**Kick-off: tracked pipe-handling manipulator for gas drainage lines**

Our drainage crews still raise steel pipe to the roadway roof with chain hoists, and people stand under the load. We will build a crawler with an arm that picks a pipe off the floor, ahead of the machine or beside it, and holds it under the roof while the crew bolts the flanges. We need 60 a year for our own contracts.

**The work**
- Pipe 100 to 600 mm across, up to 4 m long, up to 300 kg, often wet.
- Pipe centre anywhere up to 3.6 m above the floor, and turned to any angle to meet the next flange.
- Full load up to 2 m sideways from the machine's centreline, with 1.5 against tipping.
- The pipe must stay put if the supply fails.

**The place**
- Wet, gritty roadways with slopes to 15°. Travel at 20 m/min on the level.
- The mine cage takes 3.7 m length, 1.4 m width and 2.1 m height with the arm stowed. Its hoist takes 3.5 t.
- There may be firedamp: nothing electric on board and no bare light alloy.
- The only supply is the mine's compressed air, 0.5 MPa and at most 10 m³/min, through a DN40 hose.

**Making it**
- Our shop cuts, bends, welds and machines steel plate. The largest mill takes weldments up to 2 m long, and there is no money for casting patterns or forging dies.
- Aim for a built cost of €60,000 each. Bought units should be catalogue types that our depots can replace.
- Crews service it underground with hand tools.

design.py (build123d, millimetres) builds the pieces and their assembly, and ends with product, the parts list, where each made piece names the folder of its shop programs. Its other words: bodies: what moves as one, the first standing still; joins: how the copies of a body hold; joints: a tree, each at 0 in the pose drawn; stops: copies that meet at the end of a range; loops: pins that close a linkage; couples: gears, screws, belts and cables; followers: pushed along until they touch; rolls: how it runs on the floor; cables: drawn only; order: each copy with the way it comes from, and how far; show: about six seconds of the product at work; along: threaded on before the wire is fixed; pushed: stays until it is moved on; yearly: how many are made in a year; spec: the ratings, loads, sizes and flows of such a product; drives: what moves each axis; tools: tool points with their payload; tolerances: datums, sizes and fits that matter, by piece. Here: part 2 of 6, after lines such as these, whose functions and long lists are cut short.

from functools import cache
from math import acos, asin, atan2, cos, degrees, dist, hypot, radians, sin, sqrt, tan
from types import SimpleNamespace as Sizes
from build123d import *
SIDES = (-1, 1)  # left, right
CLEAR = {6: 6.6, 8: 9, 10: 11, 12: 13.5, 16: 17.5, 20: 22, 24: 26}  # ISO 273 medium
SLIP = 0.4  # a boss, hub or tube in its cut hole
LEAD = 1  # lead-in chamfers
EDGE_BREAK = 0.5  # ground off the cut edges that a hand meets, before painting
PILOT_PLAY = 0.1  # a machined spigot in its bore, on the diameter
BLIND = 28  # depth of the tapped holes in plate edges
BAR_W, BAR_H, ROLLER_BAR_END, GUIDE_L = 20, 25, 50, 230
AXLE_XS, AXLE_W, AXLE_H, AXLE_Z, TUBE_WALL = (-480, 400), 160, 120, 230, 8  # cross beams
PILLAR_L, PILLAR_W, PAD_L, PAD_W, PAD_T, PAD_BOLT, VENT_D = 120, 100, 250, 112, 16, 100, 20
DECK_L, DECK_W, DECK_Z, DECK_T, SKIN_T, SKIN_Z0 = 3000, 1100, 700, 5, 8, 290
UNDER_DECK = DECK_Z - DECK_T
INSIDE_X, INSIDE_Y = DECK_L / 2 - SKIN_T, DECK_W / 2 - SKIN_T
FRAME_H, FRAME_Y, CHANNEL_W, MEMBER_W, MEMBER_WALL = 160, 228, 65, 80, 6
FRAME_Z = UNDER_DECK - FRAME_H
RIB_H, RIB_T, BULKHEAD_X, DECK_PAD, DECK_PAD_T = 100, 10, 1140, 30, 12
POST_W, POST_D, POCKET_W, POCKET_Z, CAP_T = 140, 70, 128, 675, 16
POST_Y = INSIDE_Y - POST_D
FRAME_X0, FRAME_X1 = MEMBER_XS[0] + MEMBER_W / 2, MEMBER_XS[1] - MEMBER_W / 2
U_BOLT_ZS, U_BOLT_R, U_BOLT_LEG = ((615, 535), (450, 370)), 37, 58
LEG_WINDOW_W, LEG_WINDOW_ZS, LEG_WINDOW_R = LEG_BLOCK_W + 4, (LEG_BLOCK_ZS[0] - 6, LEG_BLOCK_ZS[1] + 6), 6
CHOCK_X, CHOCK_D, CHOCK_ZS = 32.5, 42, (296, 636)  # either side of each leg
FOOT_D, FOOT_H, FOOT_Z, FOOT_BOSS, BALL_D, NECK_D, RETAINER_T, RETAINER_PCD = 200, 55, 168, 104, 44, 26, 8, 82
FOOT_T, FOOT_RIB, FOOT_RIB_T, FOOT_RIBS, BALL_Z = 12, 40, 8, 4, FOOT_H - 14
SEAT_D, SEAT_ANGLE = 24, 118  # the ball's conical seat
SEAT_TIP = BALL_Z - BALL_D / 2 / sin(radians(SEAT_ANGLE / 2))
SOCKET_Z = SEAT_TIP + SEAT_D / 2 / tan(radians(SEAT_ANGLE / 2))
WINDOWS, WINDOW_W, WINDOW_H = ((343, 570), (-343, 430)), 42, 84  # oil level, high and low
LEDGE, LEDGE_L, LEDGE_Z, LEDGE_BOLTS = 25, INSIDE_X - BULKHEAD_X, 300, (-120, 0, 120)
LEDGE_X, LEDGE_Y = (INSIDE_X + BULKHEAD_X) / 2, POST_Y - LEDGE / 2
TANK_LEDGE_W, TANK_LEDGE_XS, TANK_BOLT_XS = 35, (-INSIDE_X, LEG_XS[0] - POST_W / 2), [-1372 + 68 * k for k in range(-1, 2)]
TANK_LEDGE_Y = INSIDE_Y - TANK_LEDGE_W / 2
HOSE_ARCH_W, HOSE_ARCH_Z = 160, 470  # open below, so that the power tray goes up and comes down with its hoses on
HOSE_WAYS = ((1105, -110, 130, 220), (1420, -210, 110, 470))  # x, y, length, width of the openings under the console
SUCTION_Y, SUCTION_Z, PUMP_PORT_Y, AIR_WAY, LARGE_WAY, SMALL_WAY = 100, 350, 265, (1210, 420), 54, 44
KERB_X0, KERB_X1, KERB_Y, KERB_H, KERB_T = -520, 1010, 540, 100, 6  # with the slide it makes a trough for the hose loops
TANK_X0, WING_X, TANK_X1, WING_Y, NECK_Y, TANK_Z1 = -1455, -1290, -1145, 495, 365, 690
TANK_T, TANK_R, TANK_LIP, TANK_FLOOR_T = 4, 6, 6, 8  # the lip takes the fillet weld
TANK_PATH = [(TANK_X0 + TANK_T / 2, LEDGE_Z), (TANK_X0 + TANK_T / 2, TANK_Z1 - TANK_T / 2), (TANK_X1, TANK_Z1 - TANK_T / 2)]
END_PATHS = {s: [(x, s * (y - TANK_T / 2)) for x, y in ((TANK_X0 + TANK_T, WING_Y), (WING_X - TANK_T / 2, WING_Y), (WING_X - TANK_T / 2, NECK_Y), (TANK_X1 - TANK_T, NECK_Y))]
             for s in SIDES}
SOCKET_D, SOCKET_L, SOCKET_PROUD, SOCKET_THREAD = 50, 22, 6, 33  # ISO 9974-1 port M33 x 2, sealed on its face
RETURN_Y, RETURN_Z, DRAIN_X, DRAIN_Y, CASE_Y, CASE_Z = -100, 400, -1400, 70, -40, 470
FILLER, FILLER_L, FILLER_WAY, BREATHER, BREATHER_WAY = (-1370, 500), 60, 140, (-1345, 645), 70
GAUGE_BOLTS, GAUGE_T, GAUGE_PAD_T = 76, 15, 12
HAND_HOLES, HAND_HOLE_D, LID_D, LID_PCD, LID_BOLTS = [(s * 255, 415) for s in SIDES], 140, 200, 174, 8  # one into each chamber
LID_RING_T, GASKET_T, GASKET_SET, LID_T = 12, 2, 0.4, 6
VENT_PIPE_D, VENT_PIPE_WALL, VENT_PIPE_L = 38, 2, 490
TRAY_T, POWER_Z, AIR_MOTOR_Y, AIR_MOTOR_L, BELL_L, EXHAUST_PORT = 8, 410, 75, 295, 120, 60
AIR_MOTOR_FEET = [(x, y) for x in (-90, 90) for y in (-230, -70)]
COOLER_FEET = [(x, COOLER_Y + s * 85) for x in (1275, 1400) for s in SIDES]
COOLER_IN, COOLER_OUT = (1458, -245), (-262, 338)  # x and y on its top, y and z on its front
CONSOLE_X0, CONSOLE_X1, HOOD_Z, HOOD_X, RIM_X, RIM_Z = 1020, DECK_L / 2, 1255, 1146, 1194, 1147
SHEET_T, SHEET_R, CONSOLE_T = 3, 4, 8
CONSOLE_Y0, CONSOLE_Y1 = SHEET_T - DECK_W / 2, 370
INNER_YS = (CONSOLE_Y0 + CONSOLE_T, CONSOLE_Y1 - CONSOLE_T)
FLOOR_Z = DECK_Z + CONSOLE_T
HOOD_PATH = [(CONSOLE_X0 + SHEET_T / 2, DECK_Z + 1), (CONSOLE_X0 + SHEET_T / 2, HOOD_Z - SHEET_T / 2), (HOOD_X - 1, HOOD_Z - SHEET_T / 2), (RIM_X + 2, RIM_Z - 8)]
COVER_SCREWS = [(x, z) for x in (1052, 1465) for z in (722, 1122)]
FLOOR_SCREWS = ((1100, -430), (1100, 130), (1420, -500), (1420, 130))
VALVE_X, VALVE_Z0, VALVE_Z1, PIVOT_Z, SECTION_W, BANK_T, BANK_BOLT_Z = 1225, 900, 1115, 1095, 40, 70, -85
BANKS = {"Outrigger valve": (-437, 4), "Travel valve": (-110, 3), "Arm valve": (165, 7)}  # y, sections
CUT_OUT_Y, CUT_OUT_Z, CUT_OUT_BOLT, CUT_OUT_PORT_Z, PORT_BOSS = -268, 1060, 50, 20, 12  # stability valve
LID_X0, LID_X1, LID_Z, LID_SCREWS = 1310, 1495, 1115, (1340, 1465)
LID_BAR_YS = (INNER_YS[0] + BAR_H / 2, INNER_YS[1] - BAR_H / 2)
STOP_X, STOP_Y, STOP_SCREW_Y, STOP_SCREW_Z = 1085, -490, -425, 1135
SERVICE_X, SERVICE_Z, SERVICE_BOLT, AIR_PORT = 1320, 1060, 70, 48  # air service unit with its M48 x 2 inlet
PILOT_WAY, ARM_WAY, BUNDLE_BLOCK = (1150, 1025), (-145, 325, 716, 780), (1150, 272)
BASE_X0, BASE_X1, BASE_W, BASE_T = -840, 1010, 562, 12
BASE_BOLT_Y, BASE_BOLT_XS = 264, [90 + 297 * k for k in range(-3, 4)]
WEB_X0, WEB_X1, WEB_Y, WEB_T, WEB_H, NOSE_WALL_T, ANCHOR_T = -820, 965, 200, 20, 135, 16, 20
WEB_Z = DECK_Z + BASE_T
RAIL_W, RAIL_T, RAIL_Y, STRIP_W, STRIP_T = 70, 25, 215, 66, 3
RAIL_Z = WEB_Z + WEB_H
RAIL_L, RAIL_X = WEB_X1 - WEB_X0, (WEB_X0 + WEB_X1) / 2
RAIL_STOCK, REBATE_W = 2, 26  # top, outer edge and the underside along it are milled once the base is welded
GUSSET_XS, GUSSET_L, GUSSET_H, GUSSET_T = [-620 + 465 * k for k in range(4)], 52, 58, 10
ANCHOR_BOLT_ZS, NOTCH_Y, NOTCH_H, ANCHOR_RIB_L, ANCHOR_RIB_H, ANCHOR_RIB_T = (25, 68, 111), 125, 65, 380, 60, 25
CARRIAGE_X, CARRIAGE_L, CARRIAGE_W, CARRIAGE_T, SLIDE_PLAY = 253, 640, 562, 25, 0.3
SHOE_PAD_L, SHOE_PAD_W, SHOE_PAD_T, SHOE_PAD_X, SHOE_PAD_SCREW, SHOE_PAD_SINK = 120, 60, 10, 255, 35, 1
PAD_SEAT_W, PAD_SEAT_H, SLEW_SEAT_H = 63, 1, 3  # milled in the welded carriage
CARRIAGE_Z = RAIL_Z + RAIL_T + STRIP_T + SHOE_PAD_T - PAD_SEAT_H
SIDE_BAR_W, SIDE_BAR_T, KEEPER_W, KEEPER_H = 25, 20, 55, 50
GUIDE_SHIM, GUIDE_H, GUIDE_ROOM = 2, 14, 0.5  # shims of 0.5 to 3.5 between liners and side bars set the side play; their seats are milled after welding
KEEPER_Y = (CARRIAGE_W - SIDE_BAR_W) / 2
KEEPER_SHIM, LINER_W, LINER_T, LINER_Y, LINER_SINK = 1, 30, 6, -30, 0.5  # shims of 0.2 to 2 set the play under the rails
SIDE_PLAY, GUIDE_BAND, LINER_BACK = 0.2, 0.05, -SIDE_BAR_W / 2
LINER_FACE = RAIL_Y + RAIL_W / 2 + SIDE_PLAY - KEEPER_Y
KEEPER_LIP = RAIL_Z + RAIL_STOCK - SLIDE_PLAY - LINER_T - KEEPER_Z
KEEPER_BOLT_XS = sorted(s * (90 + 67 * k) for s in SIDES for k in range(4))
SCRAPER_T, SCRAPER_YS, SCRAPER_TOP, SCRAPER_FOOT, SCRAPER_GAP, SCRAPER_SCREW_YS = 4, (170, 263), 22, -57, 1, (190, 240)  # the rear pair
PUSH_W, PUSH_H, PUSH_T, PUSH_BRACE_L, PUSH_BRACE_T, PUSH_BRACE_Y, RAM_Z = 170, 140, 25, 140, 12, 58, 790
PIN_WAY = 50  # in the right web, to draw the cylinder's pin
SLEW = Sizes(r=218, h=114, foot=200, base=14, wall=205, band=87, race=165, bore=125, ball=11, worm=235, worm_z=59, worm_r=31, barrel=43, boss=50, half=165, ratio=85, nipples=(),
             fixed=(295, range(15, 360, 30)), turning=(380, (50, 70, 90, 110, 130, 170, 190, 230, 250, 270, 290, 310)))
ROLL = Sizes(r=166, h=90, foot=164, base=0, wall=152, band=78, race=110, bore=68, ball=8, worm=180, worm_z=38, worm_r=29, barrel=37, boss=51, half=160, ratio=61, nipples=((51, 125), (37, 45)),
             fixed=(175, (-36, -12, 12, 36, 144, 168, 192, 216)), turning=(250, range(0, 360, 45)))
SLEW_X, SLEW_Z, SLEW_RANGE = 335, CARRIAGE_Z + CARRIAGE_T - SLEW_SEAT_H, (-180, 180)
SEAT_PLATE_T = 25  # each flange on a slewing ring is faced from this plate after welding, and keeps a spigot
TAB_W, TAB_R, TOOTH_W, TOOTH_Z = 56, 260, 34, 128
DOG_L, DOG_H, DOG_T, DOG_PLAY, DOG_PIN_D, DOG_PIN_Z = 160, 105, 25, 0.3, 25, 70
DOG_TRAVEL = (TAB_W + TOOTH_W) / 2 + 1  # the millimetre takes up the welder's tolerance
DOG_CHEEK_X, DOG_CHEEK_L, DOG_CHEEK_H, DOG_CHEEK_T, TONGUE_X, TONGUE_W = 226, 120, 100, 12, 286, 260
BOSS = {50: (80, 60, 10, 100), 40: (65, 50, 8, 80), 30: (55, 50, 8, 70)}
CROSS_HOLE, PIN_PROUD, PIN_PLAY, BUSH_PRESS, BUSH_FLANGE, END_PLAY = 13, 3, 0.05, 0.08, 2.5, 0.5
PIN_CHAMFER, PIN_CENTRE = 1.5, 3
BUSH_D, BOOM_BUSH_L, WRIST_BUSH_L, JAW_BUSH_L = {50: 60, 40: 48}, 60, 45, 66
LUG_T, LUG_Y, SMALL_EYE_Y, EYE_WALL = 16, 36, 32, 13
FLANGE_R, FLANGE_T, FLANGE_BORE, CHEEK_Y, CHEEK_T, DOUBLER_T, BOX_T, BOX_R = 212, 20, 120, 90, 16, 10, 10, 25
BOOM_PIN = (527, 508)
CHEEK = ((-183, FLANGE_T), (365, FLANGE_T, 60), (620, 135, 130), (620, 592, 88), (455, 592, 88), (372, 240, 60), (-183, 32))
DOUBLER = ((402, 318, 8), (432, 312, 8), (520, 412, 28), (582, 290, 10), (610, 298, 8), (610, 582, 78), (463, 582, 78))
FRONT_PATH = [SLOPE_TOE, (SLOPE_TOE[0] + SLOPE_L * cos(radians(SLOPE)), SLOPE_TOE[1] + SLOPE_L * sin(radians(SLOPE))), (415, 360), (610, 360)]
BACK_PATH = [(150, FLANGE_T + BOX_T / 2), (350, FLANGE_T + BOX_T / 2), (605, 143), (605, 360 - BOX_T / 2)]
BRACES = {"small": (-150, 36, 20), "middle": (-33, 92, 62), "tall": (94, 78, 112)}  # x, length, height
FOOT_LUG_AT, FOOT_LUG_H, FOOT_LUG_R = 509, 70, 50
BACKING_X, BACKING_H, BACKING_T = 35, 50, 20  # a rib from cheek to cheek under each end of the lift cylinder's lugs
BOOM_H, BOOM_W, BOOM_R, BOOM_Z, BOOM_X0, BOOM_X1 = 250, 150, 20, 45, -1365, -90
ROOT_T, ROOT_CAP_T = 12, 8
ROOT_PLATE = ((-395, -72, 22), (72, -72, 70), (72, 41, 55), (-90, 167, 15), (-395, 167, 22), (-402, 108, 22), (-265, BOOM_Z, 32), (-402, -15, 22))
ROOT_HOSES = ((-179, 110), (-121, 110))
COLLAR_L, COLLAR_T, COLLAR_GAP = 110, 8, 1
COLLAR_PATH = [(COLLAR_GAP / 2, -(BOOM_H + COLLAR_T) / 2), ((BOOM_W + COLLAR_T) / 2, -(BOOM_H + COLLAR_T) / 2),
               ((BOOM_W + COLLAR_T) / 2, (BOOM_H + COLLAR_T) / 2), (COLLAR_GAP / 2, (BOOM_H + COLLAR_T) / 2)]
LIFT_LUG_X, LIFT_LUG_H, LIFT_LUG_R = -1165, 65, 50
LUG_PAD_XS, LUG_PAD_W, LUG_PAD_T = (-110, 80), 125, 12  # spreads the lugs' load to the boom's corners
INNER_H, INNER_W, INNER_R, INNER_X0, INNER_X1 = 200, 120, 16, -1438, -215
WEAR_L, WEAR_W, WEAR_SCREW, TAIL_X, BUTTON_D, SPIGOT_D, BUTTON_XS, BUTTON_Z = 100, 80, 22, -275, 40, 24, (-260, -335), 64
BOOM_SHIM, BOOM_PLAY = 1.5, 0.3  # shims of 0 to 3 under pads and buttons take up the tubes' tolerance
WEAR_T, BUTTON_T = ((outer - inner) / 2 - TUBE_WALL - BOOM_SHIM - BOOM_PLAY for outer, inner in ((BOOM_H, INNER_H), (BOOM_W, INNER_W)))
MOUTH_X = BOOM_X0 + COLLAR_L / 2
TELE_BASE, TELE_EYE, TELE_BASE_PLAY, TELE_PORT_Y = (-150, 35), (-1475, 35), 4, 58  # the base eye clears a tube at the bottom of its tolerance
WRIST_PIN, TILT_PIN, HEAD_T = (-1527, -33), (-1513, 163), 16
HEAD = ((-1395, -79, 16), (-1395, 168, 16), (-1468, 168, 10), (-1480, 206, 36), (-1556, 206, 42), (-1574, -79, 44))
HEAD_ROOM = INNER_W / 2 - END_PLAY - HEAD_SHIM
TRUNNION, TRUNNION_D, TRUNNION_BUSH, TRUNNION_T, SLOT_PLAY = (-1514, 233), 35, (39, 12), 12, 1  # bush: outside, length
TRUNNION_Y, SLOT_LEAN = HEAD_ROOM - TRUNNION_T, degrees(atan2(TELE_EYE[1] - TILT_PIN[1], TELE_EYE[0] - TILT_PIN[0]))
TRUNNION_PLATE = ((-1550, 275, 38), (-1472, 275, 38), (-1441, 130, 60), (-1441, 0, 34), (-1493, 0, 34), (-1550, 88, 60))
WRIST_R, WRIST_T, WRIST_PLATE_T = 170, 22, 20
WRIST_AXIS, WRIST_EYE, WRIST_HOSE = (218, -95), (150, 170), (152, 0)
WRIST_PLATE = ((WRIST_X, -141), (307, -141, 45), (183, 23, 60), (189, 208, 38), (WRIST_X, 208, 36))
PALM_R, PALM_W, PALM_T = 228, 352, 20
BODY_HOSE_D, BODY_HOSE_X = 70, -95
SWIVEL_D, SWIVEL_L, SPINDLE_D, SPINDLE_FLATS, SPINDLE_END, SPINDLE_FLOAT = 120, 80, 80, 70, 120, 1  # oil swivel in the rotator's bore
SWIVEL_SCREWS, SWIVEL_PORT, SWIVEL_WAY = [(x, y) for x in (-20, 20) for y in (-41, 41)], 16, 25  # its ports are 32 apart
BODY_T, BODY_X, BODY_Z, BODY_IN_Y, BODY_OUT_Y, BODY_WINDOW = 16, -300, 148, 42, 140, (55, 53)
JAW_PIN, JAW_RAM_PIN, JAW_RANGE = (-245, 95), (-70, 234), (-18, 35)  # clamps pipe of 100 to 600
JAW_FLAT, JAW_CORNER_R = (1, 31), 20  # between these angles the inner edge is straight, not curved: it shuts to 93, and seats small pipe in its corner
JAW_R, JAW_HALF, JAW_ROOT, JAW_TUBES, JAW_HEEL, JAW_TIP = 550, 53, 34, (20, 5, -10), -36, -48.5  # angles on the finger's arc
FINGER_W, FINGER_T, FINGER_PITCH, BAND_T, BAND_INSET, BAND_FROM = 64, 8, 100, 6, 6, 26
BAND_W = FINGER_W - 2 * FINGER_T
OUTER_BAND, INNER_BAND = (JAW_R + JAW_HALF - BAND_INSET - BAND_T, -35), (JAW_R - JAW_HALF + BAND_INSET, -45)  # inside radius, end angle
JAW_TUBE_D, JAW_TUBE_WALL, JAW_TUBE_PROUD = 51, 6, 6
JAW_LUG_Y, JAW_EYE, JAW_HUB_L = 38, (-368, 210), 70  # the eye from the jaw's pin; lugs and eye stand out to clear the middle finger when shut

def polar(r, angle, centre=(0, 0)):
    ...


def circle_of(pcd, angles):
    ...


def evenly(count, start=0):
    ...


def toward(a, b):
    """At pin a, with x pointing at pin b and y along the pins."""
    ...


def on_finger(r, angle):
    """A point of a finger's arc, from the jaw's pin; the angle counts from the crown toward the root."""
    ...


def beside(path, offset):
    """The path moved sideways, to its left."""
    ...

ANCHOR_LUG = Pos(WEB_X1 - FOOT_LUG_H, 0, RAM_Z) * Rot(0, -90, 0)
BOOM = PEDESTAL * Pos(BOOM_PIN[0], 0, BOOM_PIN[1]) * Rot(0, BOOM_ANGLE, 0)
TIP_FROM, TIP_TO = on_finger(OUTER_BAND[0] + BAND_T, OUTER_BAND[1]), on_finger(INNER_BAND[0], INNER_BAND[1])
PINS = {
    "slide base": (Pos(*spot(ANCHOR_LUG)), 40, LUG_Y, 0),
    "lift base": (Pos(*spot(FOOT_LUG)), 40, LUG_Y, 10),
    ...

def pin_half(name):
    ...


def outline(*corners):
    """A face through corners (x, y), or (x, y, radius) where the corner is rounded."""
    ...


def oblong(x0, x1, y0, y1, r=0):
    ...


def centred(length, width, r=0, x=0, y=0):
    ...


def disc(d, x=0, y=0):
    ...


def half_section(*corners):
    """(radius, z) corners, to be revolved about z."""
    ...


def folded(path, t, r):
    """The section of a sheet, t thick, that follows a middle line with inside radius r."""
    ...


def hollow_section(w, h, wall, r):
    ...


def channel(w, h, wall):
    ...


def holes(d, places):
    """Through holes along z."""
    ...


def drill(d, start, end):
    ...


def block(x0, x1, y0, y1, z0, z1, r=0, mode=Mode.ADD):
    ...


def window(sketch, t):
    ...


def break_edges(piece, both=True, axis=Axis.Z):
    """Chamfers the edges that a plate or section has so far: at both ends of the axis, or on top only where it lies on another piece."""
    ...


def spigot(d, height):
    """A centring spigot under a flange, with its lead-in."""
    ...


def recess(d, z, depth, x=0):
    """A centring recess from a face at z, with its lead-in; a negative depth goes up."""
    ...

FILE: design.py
def make_rear_bulkhead():
    with BuildPart() as plate:
        extrude(oblong(-INSIDE_Y, INSIDE_Y, LEDGE_Z, FRAME_Z), SKIN_T)
        for y in (PUMP_PORT_Y, COOLER_OUT[0]):  # suction and return hoses
            window(oblong(y - HOSE_ARCH_W / 2, y + HOSE_ARCH_W / 2, 0, HOSE_ARCH_Z, 50), SKIN_T)
        break_edges(plate)
    return plate.part


def make_hose_kerb():
    with BuildPart() as kerb:
        extrude(outline((KERB_X0, 0), (KERB_X1, 0), (KERB_X1, KERB_H, 20), (KERB_X0 + 2 * KERB_H, KERB_H, 60), (KERB_X0, KERB_H / 2, 20)), KERB_T)
        for k in range(1, 4):  # scuppers
            window(centred(60, 20, 8, KERB_X0 + k * (KERB_X1 - KERB_X0) / 4), KERB_T)
        break_edges(kerb)
    return kerb.part


def make_right_channel():
    with BuildPart() as beam:
        extrude(Plane.YZ.offset(FRAME_X0) * Rot(0, 0, -90) * channel(FRAME_H, CHANNEL_W, TUBE_WALL), FRAME_X1 - FRAME_X0)
        y = BASE_BOLT_Y - FRAME_Y
        for x in BASE_BOLT_XS:
            drill(CLEAR[12] + 1.5, (x, y, FRAME_H / 2), (x, y, 0))
        for x in [x + s * PAD_BOLT for x in AXLE_XS for s in SIDES]:
            drill(CLEAR[16] + 1.5, (x, y, -FRAME_H / 2), (x, y, 0))
    return beam.part


def make_left_channel():
    with BuildPart() as beam:
        add(make_right_channel())
        mirror(about=Plane.XZ, mode=Mode.REPLACE)
    return beam.part


def make_cross_member():
    with BuildPart() as member:
        extrude(hollow_section(MEMBER_W, FRAME_H, MEMBER_WALL, 2 * MEMBER_WALL), INSIDE_Y, both=True)
        drill(8, (0, -FRAME_H / 2, 0), (0, 0, 0))  # vent and drain
    return member.part


def make_deck_pad():
    with BuildPart() as pad:  # takes a screw of the console's floor
        extrude(centred(DECK_PAD, DECK_PAD, 4), DECK_PAD_T)
        holes(8, [(0, 0)])
    return pad.part


def make_deck_rib():
    with BuildPart() as rib:
        extrude(oblong(-FRAME_Y, FRAME_Y, -RIB_H, 0), RIB_T)
    return rib.part


def make_outrigger_post():
    with BuildPart() as post:
        extrude(Plane.XY.offset(SKIN_Z0) * channel(POST_W, POST_D, TUBE_WALL), UNDER_DECK - SKIN_Z0)
        for x, z in [(s * U_BOLT_R, z) for s in SIDES for zs in U_BOLT_ZS for z in zs]:
            drill(CLEAR[10], (x, 0, z), (x, TUBE_WALL, z))
        window(Plane.XZ * oblong(-LEG_WINDOW_W / 2, LEG_WINDOW_W / 2, *LEG_WINDOW_ZS, LEG_WINDOW_R), -TUBE_WALL)
    return post.part


def make_post_cap():
    with BuildPart() as cap:  # the cylinder's base bears on it
        extrude(oblong(TUBE_WALL - POST_W / 2, POST_W / 2 - TUBE_WALL, TUBE_WALL, POST_D - 8), CAP_T)
    return cap.part


def make_post_chock():
    with BuildPart() as chock:  # takes the leg's fore-and-aft load off the U-bolts
        extrude(centred(POST_W / 2 - TUBE_WALL - CHOCK_X, CHOCK_D), CAP_T)
    return chock.part


def make_ledge():
    with BuildPart() as bar:
        extrude(centred(LEDGE_L, LEDGE), LEDGE)
        holes(10, [(x, 0) for x in LEDGE_BOLTS])
    return bar.part


def make_tank_ledge():
    with BuildPart() as bar:
        extrude(oblong(*TANK_LEDGE_XS, -TANK_LEDGE_W / 2, TANK_LEDGE_W / 2), LEDGE)
        holes(10, [(x, 0) for x in TANK_BOLT_XS])
    return bar.part


def make_outrigger_foot():
    with BuildPart() as foot:
        extrude(disc(FOOT_D), FOOT_T)
    return foot.part


def make_foot_boss():
    r, socket = FOOT_BOSS / 2, BALL_D / 2 + 0.5
    with BuildPart() as boss:
        revolve(half_section((0, FOOT_T), (r - LEAD, FOOT_T), (r, FOOT_T + LEAD), (r, FOOT_H - LEAD), (r - LEAD, FOOT_H), (socket, FOOT_H), (socket, SOCKET_Z),
                             (SEAT_D / 2, SOCKET_Z), (0, SEAT_TIP)))
        for x, y in circle_of(RETAINER_PCD, evenly(4, 45)):
            drill(8, (x, y, FOOT_H), (x, y, FOOT_H - 16))
    return boss.part


def make_foot_rib():
    with BuildPart() as rib:
        extrude(gusset(FOOT_RIB, FOOT_RIB), FOOT_RIB_T)
    return rib.part


def make_ball_retainer():
    gap = BALL_D / 2 - 4.8
    with BuildPart() as plate:
        extrude(disc(FOOT_BOSS), RETAINER_T)
        window(outline((-gap, -gap, gap), (FOOT_BOSS, -gap), (FOOT_BOSS, gap), (-gap, gap, gap)), RETAINER_T)
        holes(CLEAR[8], circle_of(RETAINER_PCD, evenly(4, 45)))
    return plate.part


# ---------------------------------------------------------------- oil tank and power tray

def tank_plan(x0, x1, wing):
    """The tank from above, with the lip round its neck."""
    half = [(x0, wing, 4), (WING_X + TANK_LIP, wing, 4), (WING_X + TANK_LIP, NECK_Y + TANK_LIP, 4), (x1, NECK_Y + TANK_LIP, 4)]
    return outline(*[(x, -y, r) for x, y, r in half], *half[::-1])


def make_tank_floor():
    with BuildPart() as plate:
        extrude(tank_plan(TANK_X0 - 8, TANK_X1 + 4, INSIDE_Y - 3), TANK_FLOOR_T)
        break_edges(plate)
        holes(CLEAR[10] + 1, [(x, s * TANK_LEDGE_Y) for x in TANK_BOLT_XS for s in SIDES])
        holes(SOCKET_D + SLIP, [(DRAIN_X, DRAIN_Y)])
    return plate.part


def make_tank_shell():
    with BuildPart() as shell:
        extrude(folded(TANK_PATH, TANK_T, TANK_R), WING_Y + TANK_LIP, both=True)
        extrude(Plane.XZ * tank_plan(TANK_X0 - 8, TANK_X1 + 8, INSIDE_Y), -TANK_Z1 - 1, mode=Mode.INTERSECT)
        for y, z in [(y, z + s * GAUGE_BOLTS / 2) for y, z in WINDOWS for s in SIDES]:
            drill(12, (TANK_X0, z, -y), (TANK_X0 + TANK_T, z, -y))
    return shell.part


def make_tank_back():
    with BuildPart() as plate:
        extrude(oblong(-NECK_Y - TANK_LIP, NECK_Y + TANK_LIP, LEDGE_Z, TANK_Z1 - TANK_T), TANK_T)
        holes(SOCKET_D + SLIP, [(SUCTION_Y, SUCTION_Z), (RETURN_Y, RETURN_Z), (CASE_Y, CASE_Z)])
        holes(HAND_HOLE_D, HAND_HOLES)
    return plate.part


def tank_section():
    x0, x1, z1 = TANK_X0 + TANK_T, TANK_X1 - TANK_T, TANK_Z1 - TANK_T
    return outline((x0, LEDGE_Z), (x1, LEDGE_Z), (x1, z1), (x0, z1, TANK_R))


def make_tank_end(s=-1):
    with BuildPart() as end:
        extrude(Plane.XY.offset(LEDGE_Z) * folded(END_PATHS[s], TANK_T, TANK_R), TANK_Z1 - LEDGE_Z, dir=(0, 0, 1))
        extrude(Plane.XZ * tank_section(), INSIDE_Y, both=True, mode=Mode.INTERSECT)
    return end.part


def make_right_tank_end():
    with BuildPart() as end:
        add(make_tank_end(1))
        for x, z in (FILLER, BREATHER):
            drill(SOCKET_D + SLIP, (x, WING_Y, z), (x, WING_Y - TANK_T, z))
    return end.part


def make_tank_baffle():
    with BuildPart() as plate:
        extrude(tank_section(), TANK_T)
        window(oblong(TANK_X0, TANK_X0 + 110, LEDGE_Z - 20, LEDGE_Z + 110, 15), TANK_T)  # oil
        holes(40, [(TANK_X1 - 70, TANK_Z1 - 36)])  # air
        holes(VENT_PIPE_D + 1, [BREATHER])
    return plate.part


def make_tank_socket():
    r, bore = SOCKET_D / 2, SOCKET_THREAD / 2
    with BuildPart() as socket:
        revolve(half_section((bore, 0), (r - LEAD, 0), (r, -LEAD), (r, LEAD - SOCKET_L), (r - LEAD, -SOCKET_L), (bore, -SOCKET_L)))
    return socket.part


def make_vent_pipe():
    with BuildPart() as tube:  # the breather draws from the tank's middle, which stays above the oil on any slope that the machine climbs
        extrude(disc(VENT_PIPE_D), VENT_PIPE_L)
        holes(VENT_PIPE_D - 2 * VENT_PIPE_WALL, [(0, 0)])
    return tube.part


def lid_screws():
    return circle_of(LID_PCD, evenly(LID_BOLTS))


def make_cover_ring():
    with BuildPart() as ring:  # the tank's back shuts its tapped holes
        extrude(disc(LID_D), LID_RING_T)
        holes(HAND_HOLE_D, [(0, 0)])
        holes(8, lid_screws())
    return ring.part


def make_cover_gasket():
    with BuildPart() as gasket:
        extrude(disc(LID_D), GASKET_T)
        holes(HAND_HOLE_D, [(0, 0)])
        holes(CLEAR[8], lid_screws())
    return gasket.part


def make_cleaning_cover():
    with BuildPart() as cover:
        extrude(disc(LID_D), LID_T)
        holes(CLEAR[8], lid_screws())
    return cover.part


def make_gauge_pad():
    with BuildPart() as pad:
        extrude(centred(40, GAUGE_BOLTS + 40, 10), GAUGE_PAD_T)
        holes(10, [(0, s * GAUGE_BOLTS / 2) for s in SIDES])
    return pad.part


def make_power_tray():
    with BuildPart() as tray:
        extrude(centred(LEDGE_L - 8, 2 * POST_Y - 2, 6), TRAY_T)
        holes(VENT_D, [(-120, s * 380) for s in SIDES])
        break_edges(tray)
        holes(CLEAR[10] + 1, [(x, s * LEDGE_Y) for x in LEDGE_BOLTS for s in SIDES])
        holes(CLEAR[12], [(x, AIR_MOTOR_Y + y) for x, y in AIR_MOTOR_FEET])
        holes(CLEAR[8], [(x - LEDGE_X, y) for x, y in COOLER_FEET])
    return tray.part


# ---------------------------------------------------------------- console

def make_console_floor():
    with BuildPart() as plate:
        extrude(oblong(CONSOLE_X0 + SHEET_T, CONSOLE_X1 - SHEET_T, CONSOLE_Y0, CONSOLE_Y1), CONSOLE_T)
        for x, y, length, width in HOSE_WAYS:
            window(centred(length, width, 20, x, y), CONSOLE_T)
        break_edges(plate)
        holes(CLEAR[8] + 1, FLOOR_SCREWS)
    return plate.part


def console_section():
    foot, front, crest, end = beside(HOOD_PATH, -SHEET_T / 2)
    rear = CONSOLE_X1 - SHEET_T
    return outline((foot[0], FLOOR_Z), (rear, FLOOR_Z), (rear, end[1]), end, (*crest, SHEET_R + 2), (*front, SHEET_R + 2))


def make_console_end():
    with BuildPart() as wall:
        extrude(console_section(), CONSOLE_T)
        break_edges(wall)
        holes(8, [(SERVICE_X + s * SERVICE_BOLT, SERVICE_Z) for s in SIDES])
        holes(SMALL_WAY, [PILOT_WAY])
    return wall.part


def make_console_frame():
    with BuildPart() as frame:
        extrude(console_section(), CONSOLE_T)
        window(oblong(CONSOLE_X0 + 50, VALVE_X - 30, FLOOR_Z + 40, LID_Z - 20, 20), CONSOLE_T)
        window(oblong(VALVE_X + 25, CONSOLE_X1 - 50, FLOOR_Z + 40, LID_Z - 45, 20), CONSOLE_T)
        break_edges(frame)
        holes(8, COVER_SCREWS)
    return frame.part


def make_console_hood():
    with BuildPart() as hood:
        extrude(Plane.XY.offset(-CONSOLE_Y1) * folded(HOOD_PATH, SHEET_T, SHEET_R), CONSOLE_Y1 - CONSOLE_Y0)
        chamfer(hood.edges().filter_by(Axis.Z).sort_by(Axis.X)[-2:], EDGE_BREAK)  # the lip, beside the levers
        break_edges(hood)
        drill(23, (STOP_X, HOOD_Z, -STOP_Y), (STOP_X, HOOD_Z - SHEET_T, -STOP_Y))  # stop button, 22 mm panel size
        drill(CLEAR[8], (CONSOLE_X0, STOP_SCREW_Z, -STOP_SCREW_Y), (CONSOLE_X0 + SHEET_T, STOP_SCREW_Z, -STOP_SCREW_Y))
        window(Plane.YZ.offset(CONSOLE_X0) * oblong(*ARM_WAY[2:], -ARM_WAY[1], -ARM_WAY[0], 10), SHEET_T)  # hoses to the arm
    return hood.part


def make_console_back():
    with BuildPart() as plate:
        extrude(oblong(CONSOLE_Y0, CONSOLE_Y1, DECK_Z + 1, RIM_Z), SHEET_T)
        break_edges(plate)
    return plate.part


def make_console_cover():
    with BuildPart() as cover:
        extrude(outline((CONSOLE_X0, DECK_Z + 1), (CONSOLE_X1, DECK_Z + 1), (CONSOLE_X1, RIM_Z, 4), (RIM_X, RIM_Z, 4),
                        (HOOD_X, HOOD_Z, SHEET_R + SHEET_T), (CONSOLE_X0, HOOD_Z, SHEET_R + SHEET_T)), SHEET_T)
        break_edges(cover)
        holes(CLEAR[8] + 1, COVER_SCREWS)
    return cover.part


def valve_bolts():
    return [*[(y + s * (count * SECTION_W / 2 + 10), PIVOT_Z + BANK_BOLT_Z) for y, count in BANKS.values() for s in SIDES],
            *[(CUT_OUT_Y + s * CUT_OUT_BOLT, CUT_OUT_Z) for s in SIDES]]


def make_valve_plate():
    with BuildPart() as plate:
        extrude(oblong(*INNER_YS, VALVE_Z0, VALVE_Z1), CONSOLE_T)
        break_edges(plate)
        holes(8, valve_bolts())
    return plate.part


def make_lid_bar():
    with BuildPart() as bar:
        extrude(oblong(LID_X0, LID_X1, -BAR_H / 2, BAR_H / 2), BAR_W)
        holes(8, [(x, 0) for x in LID_SCREWS])
    return bar.part


def make_console_lid():
    with BuildPart() as lid:
        extrude(oblong(LID_X0, LID_X1, LID_BAR_YS[0] - 10, LID_BAR_YS[1] + 10, 4), SHEET_T)
        break_edges(lid)
        holes(CLEAR[8] + 1, [(x, y) for x in LID_SCREWS for y in LID_BAR_YS])
    return lid.part


# ---------------------------------------------------------------- slide

def make_slide_flange():
    with BuildPart() as plate:
        extrude(oblong(BASE_X0, BASE_X1, -BASE_W / 2, BASE_W / 2, 6), BASE_T)
        break_edges(plate, both=False)
        holes(CLEAR[12], [(x, s * BASE_BOLT_Y) for x in BASE_BOLT_XS for s in SIDES])
    return plate.part


def make_slide_web():
    with BuildPart() as web:
        extrude(oblong(WEB_X0, WEB_X1, 0, WEB_H), WEB_T)
        for z in ANCHOR_BOLT_ZS:
            drill(10, (WEB_X1, z, WEB_T / 2), (WEB_X1 - BLIND, z, WEB_T / 2))
    return web.part


def make_right_slide_web():
    with BuildPart() as web:
        add(make_slide_web())
        holes(PIN_WAY, [(ANCHOR_LUG.position.X, RAM_Z - WEB_Z)])
    return web.part


def make_slide_rail():
    with BuildPart() as rail:  # y points out
        extrude(centred(RAIL_L, RAIL_W), RAIL_T)
        window(oblong(-RAIL_L / 2, RAIL_L / 2, RAIL_W / 2 - REBATE_W, RAIL_W / 2), RAIL_STOCK)
    return rail.part


def make_wear_strip():
    with BuildPart() as strip:
        extrude(centred(RAIL_L - 4, STRIP_W), STRIP_T)
        break_edges(strip, both=False)
    return strip.part


def make_slide_nose():
    out, top = WEB_Y + WEB_T, WEB_H - 4
    with BuildPart() as wall:
        extrude(oblong(-out, out, 0, top), NOSE_WALL_T)
        window(oblong(-150, 150, -20, 38, 10), NOSE_WALL_T)
        window(oblong(-175, 175, top - 8, top + 20, 8), NOSE_WALL_T)
        break_edges(wall)
    return wall.part


def gusset(length, height):
    return outline((0, 0), (length, 0), (length, 4), (4, height), (0, height))


def make_slide_gusset():
    with BuildPart() as plate:
        extrude(gusset(GUSSET_L, GUSSET_H), GUSSET_T)
    return plate.part


def make_anchor_plate():
    out = WEB_Y + WEB_T + 8
    with BuildPart() as plate:
        extrude(oblong(-out, out, 1, WEB_H, 4), ANCHOR_T)
        holes(CLEAR[10] + 0.5, [(s * (WEB_Y + WEB_T / 2), z) for s in SIDES for z in ANCHOR_BOLT_ZS])
        for s in SIDES:  # hoses
            window(centred(36, 2 * NOTCH_H, 12, s * NOTCH_Y), ANCHOR_T)
    return plate.part


def make_anchor_rib():
    with BuildPart() as rib:  # bridges the notches
        extrude(oblong(-ANCHOR_RIB_L / 2, ANCHOR_RIB_L / 2, 0, ANCHOR_RIB_H), ANCHOR_RIB_T)
    return rib.part


def pad_screws():
    return [(a * SHOE_PAD_X + b * SHOE_PAD_SCREW, s * RAIL_Y) for a in SIDES for s in SIDES for b in SIDES]


def liner_screws():
    return [(a * SHOE_PAD_X + b * SHOE_PAD_SCREW, LINER_Y) for a in SIDES for b in SIDES]


def scraper_screws():
    return [(end, s * y) for end in SIDES for s in SIDES for y in SCRAPER_SCREW_YS]


def make_carriage_plate():
    x = SLEW_X - CARRIAGE_X
    with BuildPart() as plate:
        extrude(centred(CARRIAGE_L, CARRIAGE_W, 2), CARRIAGE_T)
        extrude(oblong(x, x + TONGUE_X, -TONGUE_W / 2, TONGUE_W / 2, 15), CARRIAGE_T)  # carries the slew stop
        break_edges(plate)
        for s in SIDES:
            window(centred(CARRIAGE_L, PAD_SEAT_W, y=s * RAIL_Y), PAD_SEAT_H)
        recess(2 * SLEW.foot + PILOT_PLAY, CARRIAGE_T, SLEW_SEAT_H, x)
        for d, places in ((12, [(x, s * KEEPER_Y) for x in KEEPER_BOLT_XS for s in SIDES]), (8, pad_screws())):
            with Locations(*[(*place, CARRIAGE_T) for place in places]):
                CounterSinkHole(d / 2, d / 2 + EDGE_BREAK, counter_sink_angle=90)
        holes(CLEAR[16], [(x + dx, y) for dx, y in circle_of(*SLEW.fixed)])
        holes(FLANGE_BORE, [(x, 0)])
        for end, y in scraper_screws():
            drill(6, (end * CARRIAGE_L / 2, y, CARRIAGE_T / 2), (end * (CARRIAGE_L / 2 - 18), y, CARRIAGE_T / 2))
    return plate.part

def make_rail_scraper():
    (y0, y1), edge, top = SCRAPER_YS, RAIL_Y + RAIL_W / 2 + SCRAPER_GAP, RAIL_Z + RAIL_T + STRIP_T + SCRAPER_GAP - CARRIAGE_Z
    with BuildPart() as scraper:  # pushes grit off the rail's top and edge, ahead of the pads
        extrude(outline((y0, top), (edge, top), (edge, SCRAPER_FOOT), (y1, SCRAPER_FOOT, 3), (y1, SCRAPER_TOP, 3), (y0, SCRAPER_TOP, 3)), SCRAPER_T)
        holes(CLEAR[6] + 1, [(y, CARRIAGE_T / 2) for y in SCRAPER_SCREW_YS])
    return scraper.part


def make_stop_cheek():
    half, top = DOG_CHEEK_L / 2, DOG_CHEEK_H - DOG_PIN_Z
    with BuildPart() as cheek:
        extrude(outline((-half, 0), (half, 0), (top, DOG_CHEEK_H, 20), (-top, DOG_CHEEK_H, 20)), DOG_CHEEK_T)
        holes(DOG_PIN_D, [(0, DOG_PIN_Z)])
    return cheek.part


def make_stop_dog():
    half = [(DOG_L / 2, DOG_PLAY, 4), (DOG_L / 2, DOG_H, 20), (TOOTH_W / 2, DOG_H, 4), (TOOTH_W / 2, TOOTH_Z, 2)]
    with BuildPart() as dog:  # 43 kN on its tooth when the slew's relief opens
        extrude(outline(*half, *[(-x, y, r) for x, y, r in half[::-1]]), DOG_T)
        window(centred(2 * DOG_TRAVEL + DOG_PIN_D, DOG_PIN_D + 2 * DOG_PLAY, DOG_PIN_D / 2 + DOG_PLAY, y=DOG_PIN_Z), DOG_T)
    return dog.part


def make_side_bar():
    with BuildPart() as bar:
        extrude(centred(CARRIAGE_L, SIDE_BAR_W), SIDE_BAR_T)
        block(-CARRIAGE_L / 2, CARRIAGE_L / 2, LINER_BACK, LINER_BACK + GUIDE_SHIM, 0, GUIDE_H, mode=Mode.SUBTRACT)
        holes(CLEAR[12], [(x, 0) for x in KEEPER_BOLT_XS])
    return bar.part


def make_guide_shim():
    with BuildPart() as shim:  # slides in behind the liners from the carriage's end, and the scrapers shut it in
        extrude(centred(CARRIAGE_L - GUIDE_ROOM, GUIDE_H - GUIDE_ROOM, 3), GUIDE_SHIM)
    return shim.part


def make_keeper():
    out = SIDE_BAR_W / 2
    with BuildPart() as keeper:
        extrude(oblong(-CARRIAGE_L / 2, CARRIAGE_L / 2, out - KEEPER_W, out), KEEPER_H)
        block(-CARRIAGE_L / 2, CARRIAGE_L / 2, out - KEEPER_W, -out, KEEPER_LIP, KEEPER_H, mode=Mode.SUBTRACT)
        holes(CLEAR[12], [(x, 0) for x in KEEPER_BOLT_XS])
        for x, y in liner_screws():
            drill(6, (x, y, KEEPER_LIP), (x, y, KEEPER_LIP - 16))
    return keeper.part


def make_keeper_shim():
    with BuildPart() as shim:
        extrude(centred(CARRIAGE_L, SIDE_BAR_W), KEEPER_SHIM)
        holes(CLEAR[12] + 1, [(x, 0) for x in KEEPER_BOLT_XS])
    return shim.part


def make_keeper_liner():
    with BuildPart() as liner:  # an angle: it runs on the rail's edge, and under the rail when the arm's moment lifts the carriage
        block(-SHOE_PAD_L / 2, SHOE_PAD_L / 2, LINER_BACK - LINER_W, LINER_BACK, 0, LINER_W)
        block(-SHOE_PAD_L / 2, SHOE_PAD_L / 2, LINER_BACK - LINER_W, LINER_FACE, LINER_T, LINER_W, mode=Mode.SUBTRACT)
        with Locations(*[(s * SHOE_PAD_SCREW, LINER_Y, LINER_T) for s in SIDES]):
            CounterSinkHole(CLEAR[6] / 2, 6.75 + LINER_SINK, counter_sink_angle=90)
    return liner.part


def make_slide_pad():
    with BuildPart() as pad:  # its running face is on top
        extrude(centred(SHOE_PAD_L, SHOE_PAD_W, 5), SHOE_PAD_T)
        with Locations(*[(s * SHOE_PAD_SCREW, 0, SHOE_PAD_T) for s in SIDES]):
            CounterSinkHole(CLEAR[8] / 2, 9 + SHOE_PAD_SINK, counter_sink_angle=90)
    return pad.part


def make_push_plate():
    with BuildPart() as plate:
        extrude(outline((-PUSH_W / 2, 0), (-PUSH_W / 2, -PUSH_H, 10), (PUSH_W / 2, -PUSH_H, 10), (PUSH_W / 2, 0)), PUSH_T)
        holes(CLEAR[24], [(0, RAM_Z - CARRIAGE_Z)])
    return plate.part


def make_push_brace():
    with BuildPart() as plate:
        extrude(outline((0, 0), (0, 10 - PUSH_H), (15, 10 - PUSH_H), (PUSH_BRACE_L, -15), (PUSH_BRACE_L, 0)), PUSH_BRACE_T)
    return plate.part


# ---------------------------------------------------------------- pins, bosses, hubs and bushes

def sleeve(outside, bore, length, lead=LEAD):
    r, b = outside / 2, bore / 2
    return half_section((b + lead, 0), (r - lead, 0), (r, lead), (r, length - lead), (r - lead, length), (b + lead, length), (b, length - lead), (b, lead))


def make_boss(d):
    with BuildPart() as boss:
        revolve(sleeve(BOSS[d][0], d, BOSS[d][1]))
    return boss.part


def make_locking_boss(d):
    outside, length, bolt, _ = BOSS[d]
    with BuildPart() as boss:
        revolve(sleeve(outside, d, length))
        drill(bolt + 0.5, (0, -outside, length - CROSS_HOLE), (0, outside, length - CROSS_HOLE))
    return boss.part


def make_pin(name):
    d, half = PINS[name][1], pin_half(name)
    r, z = (d - PIN_PLAY) / 2, half - PIN_PROUD - CROSS_HOLE
    with BuildPart() as pin:  # a centre hole in each end
        end = [(r, half - PIN_CHAMFER), (r - PIN_CHAMFER, half), (PIN_CENTRE, half), (0, half - PIN_CENTRE)]
        revolve(half_section(*[(x, -y) for x, y in end[::-1]], *end))
        drill(BOSS[d][2] + 0.5, (0, -d, z), (0, d, z))
    return pin.part


def make_hub(d, length):
    with BuildPart() as hub:
        revolve(sleeve(BOSS[d][0], BUSH_D[d], length))
        drill(6, (0, 0, length / 2), (BOSS[d][0], 0, length / 2))  # grease nipple
    return hub.part


BOOM_HUB_L, WRIST_HUB_L = 2 * (CHEEK_Y - END_PLAY - BUSH_FLANGE), 2 * (HEAD_ROOM - BUSH_FLANGE)
JAW_HUB_YS = (BODY_OUT_Y - END_PLAY - BUSH_FLANGE, 2 * FINGER_PITCH - FINGER_W / 2 - END_PLAY - BUSH_FLANGE)  # outer ends: in the upper fingers, in the body


def make_bush(d, length):
    r, b, rim = (BUSH_D[d] + BUSH_PRESS) / 2, (d + BUSH_PRESS) / 2, BOSS[d][0] / 2 - 2.5
    with BuildPart() as bush:  # its bore closes to size as it is pressed in
        revolve(half_section((b, -length), (r - LEAD / 2, -length), (r, LEAD - length), (r, 0), (rim, 0), (rim, BUSH_FLANGE), (b + LEAD / 2, BUSH_FLANGE),
                             (b, BUSH_FLANGE - LEAD / 2)))
    return bush.part


def make_jaw_bush():
    with BuildPart() as bush:
        add(make_bush(40, JAW_BUSH_L))
        drill(8, (0, 0, -JAW_HUB_L / 2), (BUSH_D[40], 0, -JAW_HUB_L / 2))  # grease hole
    return bush.part


def lug(height, r):
    return outline((-r, -height), (r, -height), (r, r, r), (-r, r, r))


def make_base_lug():
    with BuildPart() as plate:
        extrude(lug(FOOT_LUG_H, FOOT_LUG_R), LUG_T)
        holes(BOSS[40][0] + SLIP, [(0, 0)])
    return plate.part


def make_lift_lug():
    with BuildPart() as plate:
        extrude(lug(LIFT_LUG_H - LUG_PAD_T, LIFT_LUG_R), LUG_T)
        holes(BOSS[40][0] + SLIP, [(0, 0)])
    return plate.part


def make_lug_pad():
    with BuildPart() as pad:
        extrude(oblong(*LUG_PAD_XS, -LUG_PAD_W / 2, LUG_PAD_W / 2, 15), LUG_PAD_T)
    return pad.part


# ---------------------------------------------------------------- pedestal

def ring_bore(d):
    return 2 * d.race + 1


def make_pedestal_flange():
    with BuildPart() as flange:
        extrude(disc(2 * FLANGE_R), FLANGE_T)
        extrude(oblong(-TAB_R, 0, -TAB_W / 2, TAB_W / 2, 2), FLANGE_T)  # meets the stop dog
        break_edges(flange)
        spigot(ring_bore(SLEW) - PILOT_PLAY, SEAT_PLATE_T - FLANGE_T)
        holes(CLEAR[16], circle_of(*SLEW.turning))
        holes(FLANGE_BORE, [(0, 0)])
    return flange.part


def make_pedestal_cheek():
    with BuildPart() as cheek:
        extrude(outline(*CHEEK), CHEEK_T)
        break_edges(cheek)
        holes(BOSS[50][0] + SLIP, [BOOM_PIN])
    return cheek.part


def make_pedestal_doubler():
    with BuildPart() as plate:
        extrude(outline(*DOUBLER), DOUBLER_T)
        holes(BOSS[50][0] + SLIP, [BOOM_PIN])
    return plate.part


def make_pedestal_front():
    with BuildPart() as plate:
        extrude(folded(FRONT_PATH, BOX_T, BOX_R), CHEEK_Y, both=True)
        ends = plate.edges().filter_by(Axis.Z).sort_by(Axis.X)
        chamfer([ends[0], *ends[-2:]], EDGE_BREAK)  # the toe's upper edge, and the rear end
    return plate.part


def make_lug_backing():
    with BuildPart() as plate:
        extrude(oblong(-CHEEK_Y, CHEEK_Y, -BACKING_H, 0), BACKING_T)
    return plate.part


def make_pedestal_back():
    with BuildPart() as plate:
        extrude(folded(BACK_PATH, BOX_T, BOX_R), CHEEK_Y, both=True)
        chamfer(plate.edges().filter_by(Axis.Z).group_by(Axis.Y)[-1], EDGE_BREAK)  # the upper end
    return plate.part


def make_pedestal_gusset(size):
    with BuildPart() as plate:
        extrude(gusset(*BRACES[size][1:]), GUSSET_T)
    return plate.part


# ---------------------------------------------------------------- boom

def make_boom_tube():
    with BuildPart() as tube:
        extrude(Plane.YZ.offset(BOOM_X0) * hollow_section(BOOM_W, BOOM_H, TUBE_WALL, BOOM_R), BOOM_X1 - BOOM_X0)
        break_edges(tube, axis=Axis.X)
        x, z = TELE_BASE[0], TELE_BASE[1] - BOOM_Z
        drill(SMALL_WAY, (x, -BOOM_W, z), (x, BOOM_W, z))
        for x, z in ROOT_HOSES:
            drill(SMALL_WAY, (x, 0, z - BOOM_Z), (x, BOOM_W, z - BOOM_Z))
        for s in SIDES:
            drill(SPIGOT_D, (MOUTH_X, -BOOM_W, s * BUTTON_Z), (MOUTH_X, BOOM_W, s * BUTTON_Z))
            drill(CLEAR[8], (MOUTH_X, s * WEAR_SCREW, -BOOM_H), (MOUTH_X, s * WEAR_SCREW, BOOM_H))
    return tube.part


def make_left_root_plate():
    with BuildPart() as plate:
        extrude(outline(*ROOT_PLATE), ROOT_T)
        break_edges(plate)
        holes(BOSS[50][0] + SLIP, [(0, 0)])
        holes(BOSS[40][0] + SLIP, [TELE_BASE])
    return plate.part


def make_right_root_plate():
    with BuildPart() as plate:
        add(make_left_root_plate())
        holes(SMALL_WAY, ROOT_HOSES)
    return plate.part


ROOT_CAP = BOOM * toward((BOOM_X1 + 4.5, 0, 158), (ROOT_PLATE[2][0], 0, ROOT_PLATE[2][1] - 6)) * Pos(0, 0, -ROOT_CAP_T)


def make_root_cap():
    with BuildPart() as plate:  # closes the boom's sloping end
        extrude(oblong(1, 165, -BOOM_W / 2, BOOM_W / 2), ROOT_CAP_T)
    return plate.part


def make_collar_half():
    with BuildPart() as collar:
        extrude(folded(COLLAR_PATH, COLLAR_T, BOOM_R), COLLAR_L / 2, both=True)
        drill(CLEAR[8], (WEAR_SCREW, -BOOM_H, 0), (WEAR_SCREW, BOOM_H, 0))
    return collar.part


def make_boom_pad():
    with BuildPart() as pad:
        extrude(centred(WEAR_L, WEAR_W), WEAR_T)
        holes(8, [(0, s * WEAR_SCREW) for s in SIDES])
    return pad.part


def make_pad_shim():
    with BuildPart() as shim:
        extrude(centred(WEAR_L, WEAR_W), BOOM_SHIM)
        holes(CLEAR[8] + 1, [(0, s * WEAR_SCREW) for s in SIDES])
    return shim.part


def make_wear_button():
    r, peg, end = BUTTON_D / 2, (SPIGOT_D + 0.1) / 2, 0.5 - TUBE_WALL - BOOM_SHIM
    with BuildPart() as button:  # the fit holds it for assembly; in use the other tube shuts it in
        revolve(half_section((0, end), (peg - LEAD, end), (peg, end + LEAD), (peg, 0), (r, 0), (r, BUTTON_T - 1.5), (r - 1.5, BUTTON_T), (0, BUTTON_T)))
    return button.part


def make_button_shim():
    with BuildPart() as shim:
        extrude(disc(BUTTON_D), BOOM_SHIM)
        holes(SPIGOT_D + 0.5, [(0, 0)])
    return shim.part


def make_inner_boom_tube():
    with BuildPart() as tube:
        extrude(Plane.YZ.offset(INNER_X0) * hollow_section(INNER_W, INNER_H, TUBE_WALL, INNER_R), INNER_X1 - INNER_X0)
        for x in BUTTON_XS:
            drill(SPIGOT_D, (x, -INNER_W, 0), (x, INNER_W, 0))
        for s in SIDES:
            drill(CLEAR[8], (TAIL_X, s * WEAR_SCREW, -INNER_H), (TAIL_X, s * WEAR_SCREW, INNER_H))
    return tube.part


def make_head_cheek():
    with BuildPart() as cheek:
        extrude(outline(*HEAD), HEAD_T)
        holes(BOSS[40][0] + SLIP, [TELE_EYE, WRIST_PIN])
        holes(BOSS[30][0] + SLIP, [TILT_PIN])
    return cheek.part


def make_trunnion_plate():
    with BuildPart() as plate:  # 13.2 kN on the slot when the tilt's relief opens: 160 MPa there, 220 at the top pin
        extrude(outline(*TRUNNION_PLATE), TRUNNION_T)
        holes(TRUNNION_BUSH[0], [TRUNNION])
        holes(30, [TILT_PIN])
        window(Pos(*TELE_EYE) * Rot(0, 0, SLOT_LEAN) * centred(40 + 2 * SLOT_PLAY, 40, 20), TRUNNION_T)
    return plate.part


# ---------------------------------------------------------------- wrist and grapple

def make_wrist_flange():
    height = SEAT_PLATE_T - WRIST_T
    with BuildPart() as flange:  # one ring centres the rotator outside and the swivel inside
        extrude(disc(2 * WRIST_R), WRIST_T)
        break_edges(flange)
        spigot(2 * ROLL.bore - PILOT_PLAY, height)
        recess(SWIVEL_D + PILOT_PLAY, -height, -height)
        holes(CLEAR[16], circle_of(*ROLL.fixed))
        holes(CLEAR[10], SWIVEL_SCREWS)
        window(centred(SWIVEL_WAY, 2 * SWIVEL_PORT + SWIVEL_WAY, SWIVEL_WAY / 2), WRIST_T)  # the swivel's adapters
    return flange.part


def make_wrist_plate():
    with BuildPart() as plate:
        extrude(outline(*WRIST_PLATE), WRIST_PLATE_T)
        break_edges(plate)
        holes(BOSS[40][0] + SLIP, [WRIST_AXIS])
        holes(BOSS[30][0] + SLIP, [WRIST_EYE])
        holes(SMALL_WAY, [WRIST_HOSE])  # hoses to the jaws
    return plate.part


def make_grapple_flange():
    with BuildPart() as flange:
        with BuildSketch():
            Circle(PALM_R)
            Rectangle(PALM_W, 2 * PALM_R + 2, mode=Mode.INTERSECT)
        extrude(amount=PALM_T)
        break_edges(flange)
        spigot(ring_bore(ROLL) - PILOT_PLAY, SEAT_PLATE_T - PALM_T)
        holes(CLEAR[16], circle_of(*ROLL.turning))
        extrude(centred(SPINDLE_FLATS + 2 * SPINDLE_FLOAT, SPINDLE_D + 4, 10), PALM_T, both=True, mode=Mode.SUBTRACT)  # turns the swivel's spindle by its flats
    return flange.part


def make_outer_body_plate():
    depth, half = BODY_WINDOW
    with BuildPart() as plate:
        extrude(outline((-PALM_T, -BODY_Z), (-PALM_T, BODY_Z), (BODY_X, BODY_Z, 32), (BODY_X, -BODY_Z, 32)), BODY_T)
        window(oblong(-PALM_T - depth, 0, -half, half, 14), BODY_T)
        holes(BOSS[40][0] + SLIP, [(JAW_PIN[0], s * JAW_PIN[1]) for s in SIDES])
    return plate.part


def make_inner_body_plate():
    x, z = JAW_RAM_PIN
    half = [(-PALM_T, z - 16), (x + 40, z + 43, 36), (x - 43, z + 43, 42), (x - 48, BODY_Z, 30), (BODY_X, BODY_Z, 32)]
    with BuildPart() as plate:
        extrude(outline(*half, *[(c[0], -c[1], *c[2:]) for c in half[::-1]]), BODY_T)
        break_edges(plate)
        holes(42, [(JAW_PIN[0], s * JAW_PIN[1]) for s in SIDES])
        holes(BOSS[30][0] + SLIP, [(x, s * z) for s in SIDES])
        holes(BODY_HOSE_D, [(BODY_HOSE_X, 0)])  # hose way
    return plate.part


def finger():
    outer, inner = JAW_R + JAW_HALF, JAW_R - JAW_HALF
    with BuildSketch() as sketch:
        with BuildLine():
            ThreePointArc(on_finger(outer, JAW_ROOT), on_finger(outer, 0), on_finger(outer, JAW_HEEL))
            Polyline(on_finger(outer, JAW_HEEL), on_finger(inner + 4, JAW_TIP), on_finger(inner, JAW_TIP))
            ThreePointArc(on_finger(inner, JAW_TIP), on_finger(inner, JAW_HEEL), on_finger(inner, JAW_FLAT[0]))
            Line(*[on_finger(inner, angle) for angle in JAW_FLAT])
            RadiusArc(on_finger(inner, JAW_FLAT[1]), on_finger(inner, JAW_ROOT), inner)
            ThreePointArc(on_finger(inner, JAW_ROOT), polar(JAW_HALF, -JAW_ROOT), on_finger(outer, JAW_ROOT))
        make_face()
        fillet(sketch.vertices().sort_by_distance(on_finger(inner, JAW_FLAT[0]))[0], JAW_CORNER_R)
    with BuildPart() as plate:
        extrude(sketch.sketch, FINGER_T)
        break_edges(plate)
        holes(JAW_TUBE_D + SLIP, [on_finger(JAW_R, a) for a in JAW_TUBES])
    return plate.part


def make_finger_hub_plate():
    with BuildPart() as plate:
        add(finger())
        holes(BOSS[40][0] + SLIP, [(0, 0)])
    return plate.part


def make_finger_plate():
    with BuildPart() as plate:
        add(finger())
        holes(41, [(0, 0)])
    return plate.part


def band(r, end):
    with BuildSketch() as sketch:
        with BuildLine():
            for radius in (r, r + BAND_T):
                ThreePointArc(on_finger(radius, BAND_FROM), on_finger(radius, 0), on_finger(radius, end))
            for angle in (BAND_FROM, end):
                Line(on_finger(r, angle), on_finger(r + BAND_T, angle))
        make_face()
    return sketch.sketch


def make_finger_outer_band():
    with BuildPart() as strip:
        extrude(band(*OUTER_BAND), BAND_W / 2, both=True)
    return strip.part


def make_finger_inner_band():
    with BuildPart() as strip:
        extrude(band(*INNER_BAND), BAND_W / 2, both=True)
    return strip.part


def make_finger_tip():
    with BuildPart() as plate:
        extrude(oblong(6, dist(TIP_FROM, TIP_TO) - 18, -BAND_W / 2, BAND_W / 2), BAND_T)
    return plate.part


def jaw_tube_half(fingers):
    return (fingers - 1) * FINGER_PITCH + FINGER_W / 2 + JAW_TUBE_PROUD


def make_jaw_tube(fingers):
    with BuildPart() as tube:
        with BuildSketch():
            Circle(JAW_TUBE_D / 2)
            Circle(JAW_TUBE_D / 2 - JAW_TUBE_WALL, mode=Mode.SUBTRACT)
        extrude(amount=jaw_tube_half(fingers), both=True)
        break_edges(tube)
    return tube.part


def make_jaw_lug():
    x, z = JAW_EYE
    with BuildPart() as plate:
        extrude(outline((*on_finger(JAW_R + 48, -22.5), 6), (*on_finger(JAW_R - 38, -11.5), 20), on_finger(JAW_R - 40, -3), (*on_finger(JAW_R - 40, 10), 25),
                        (*on_finger(JAW_R + 30, 9.5), 25), (x + 76, z - 5, 40), (x - 8, z + 70, 44)), LUG_T)
        break_edges(plate)
        holes(JAW_TUBE_D + SLIP, [on_finger(JAW_R, a) for a in JAW_TUBES[1:]])
        holes(BOSS[30][0] + SLIP, [JAW_EYE])
    return plate.part
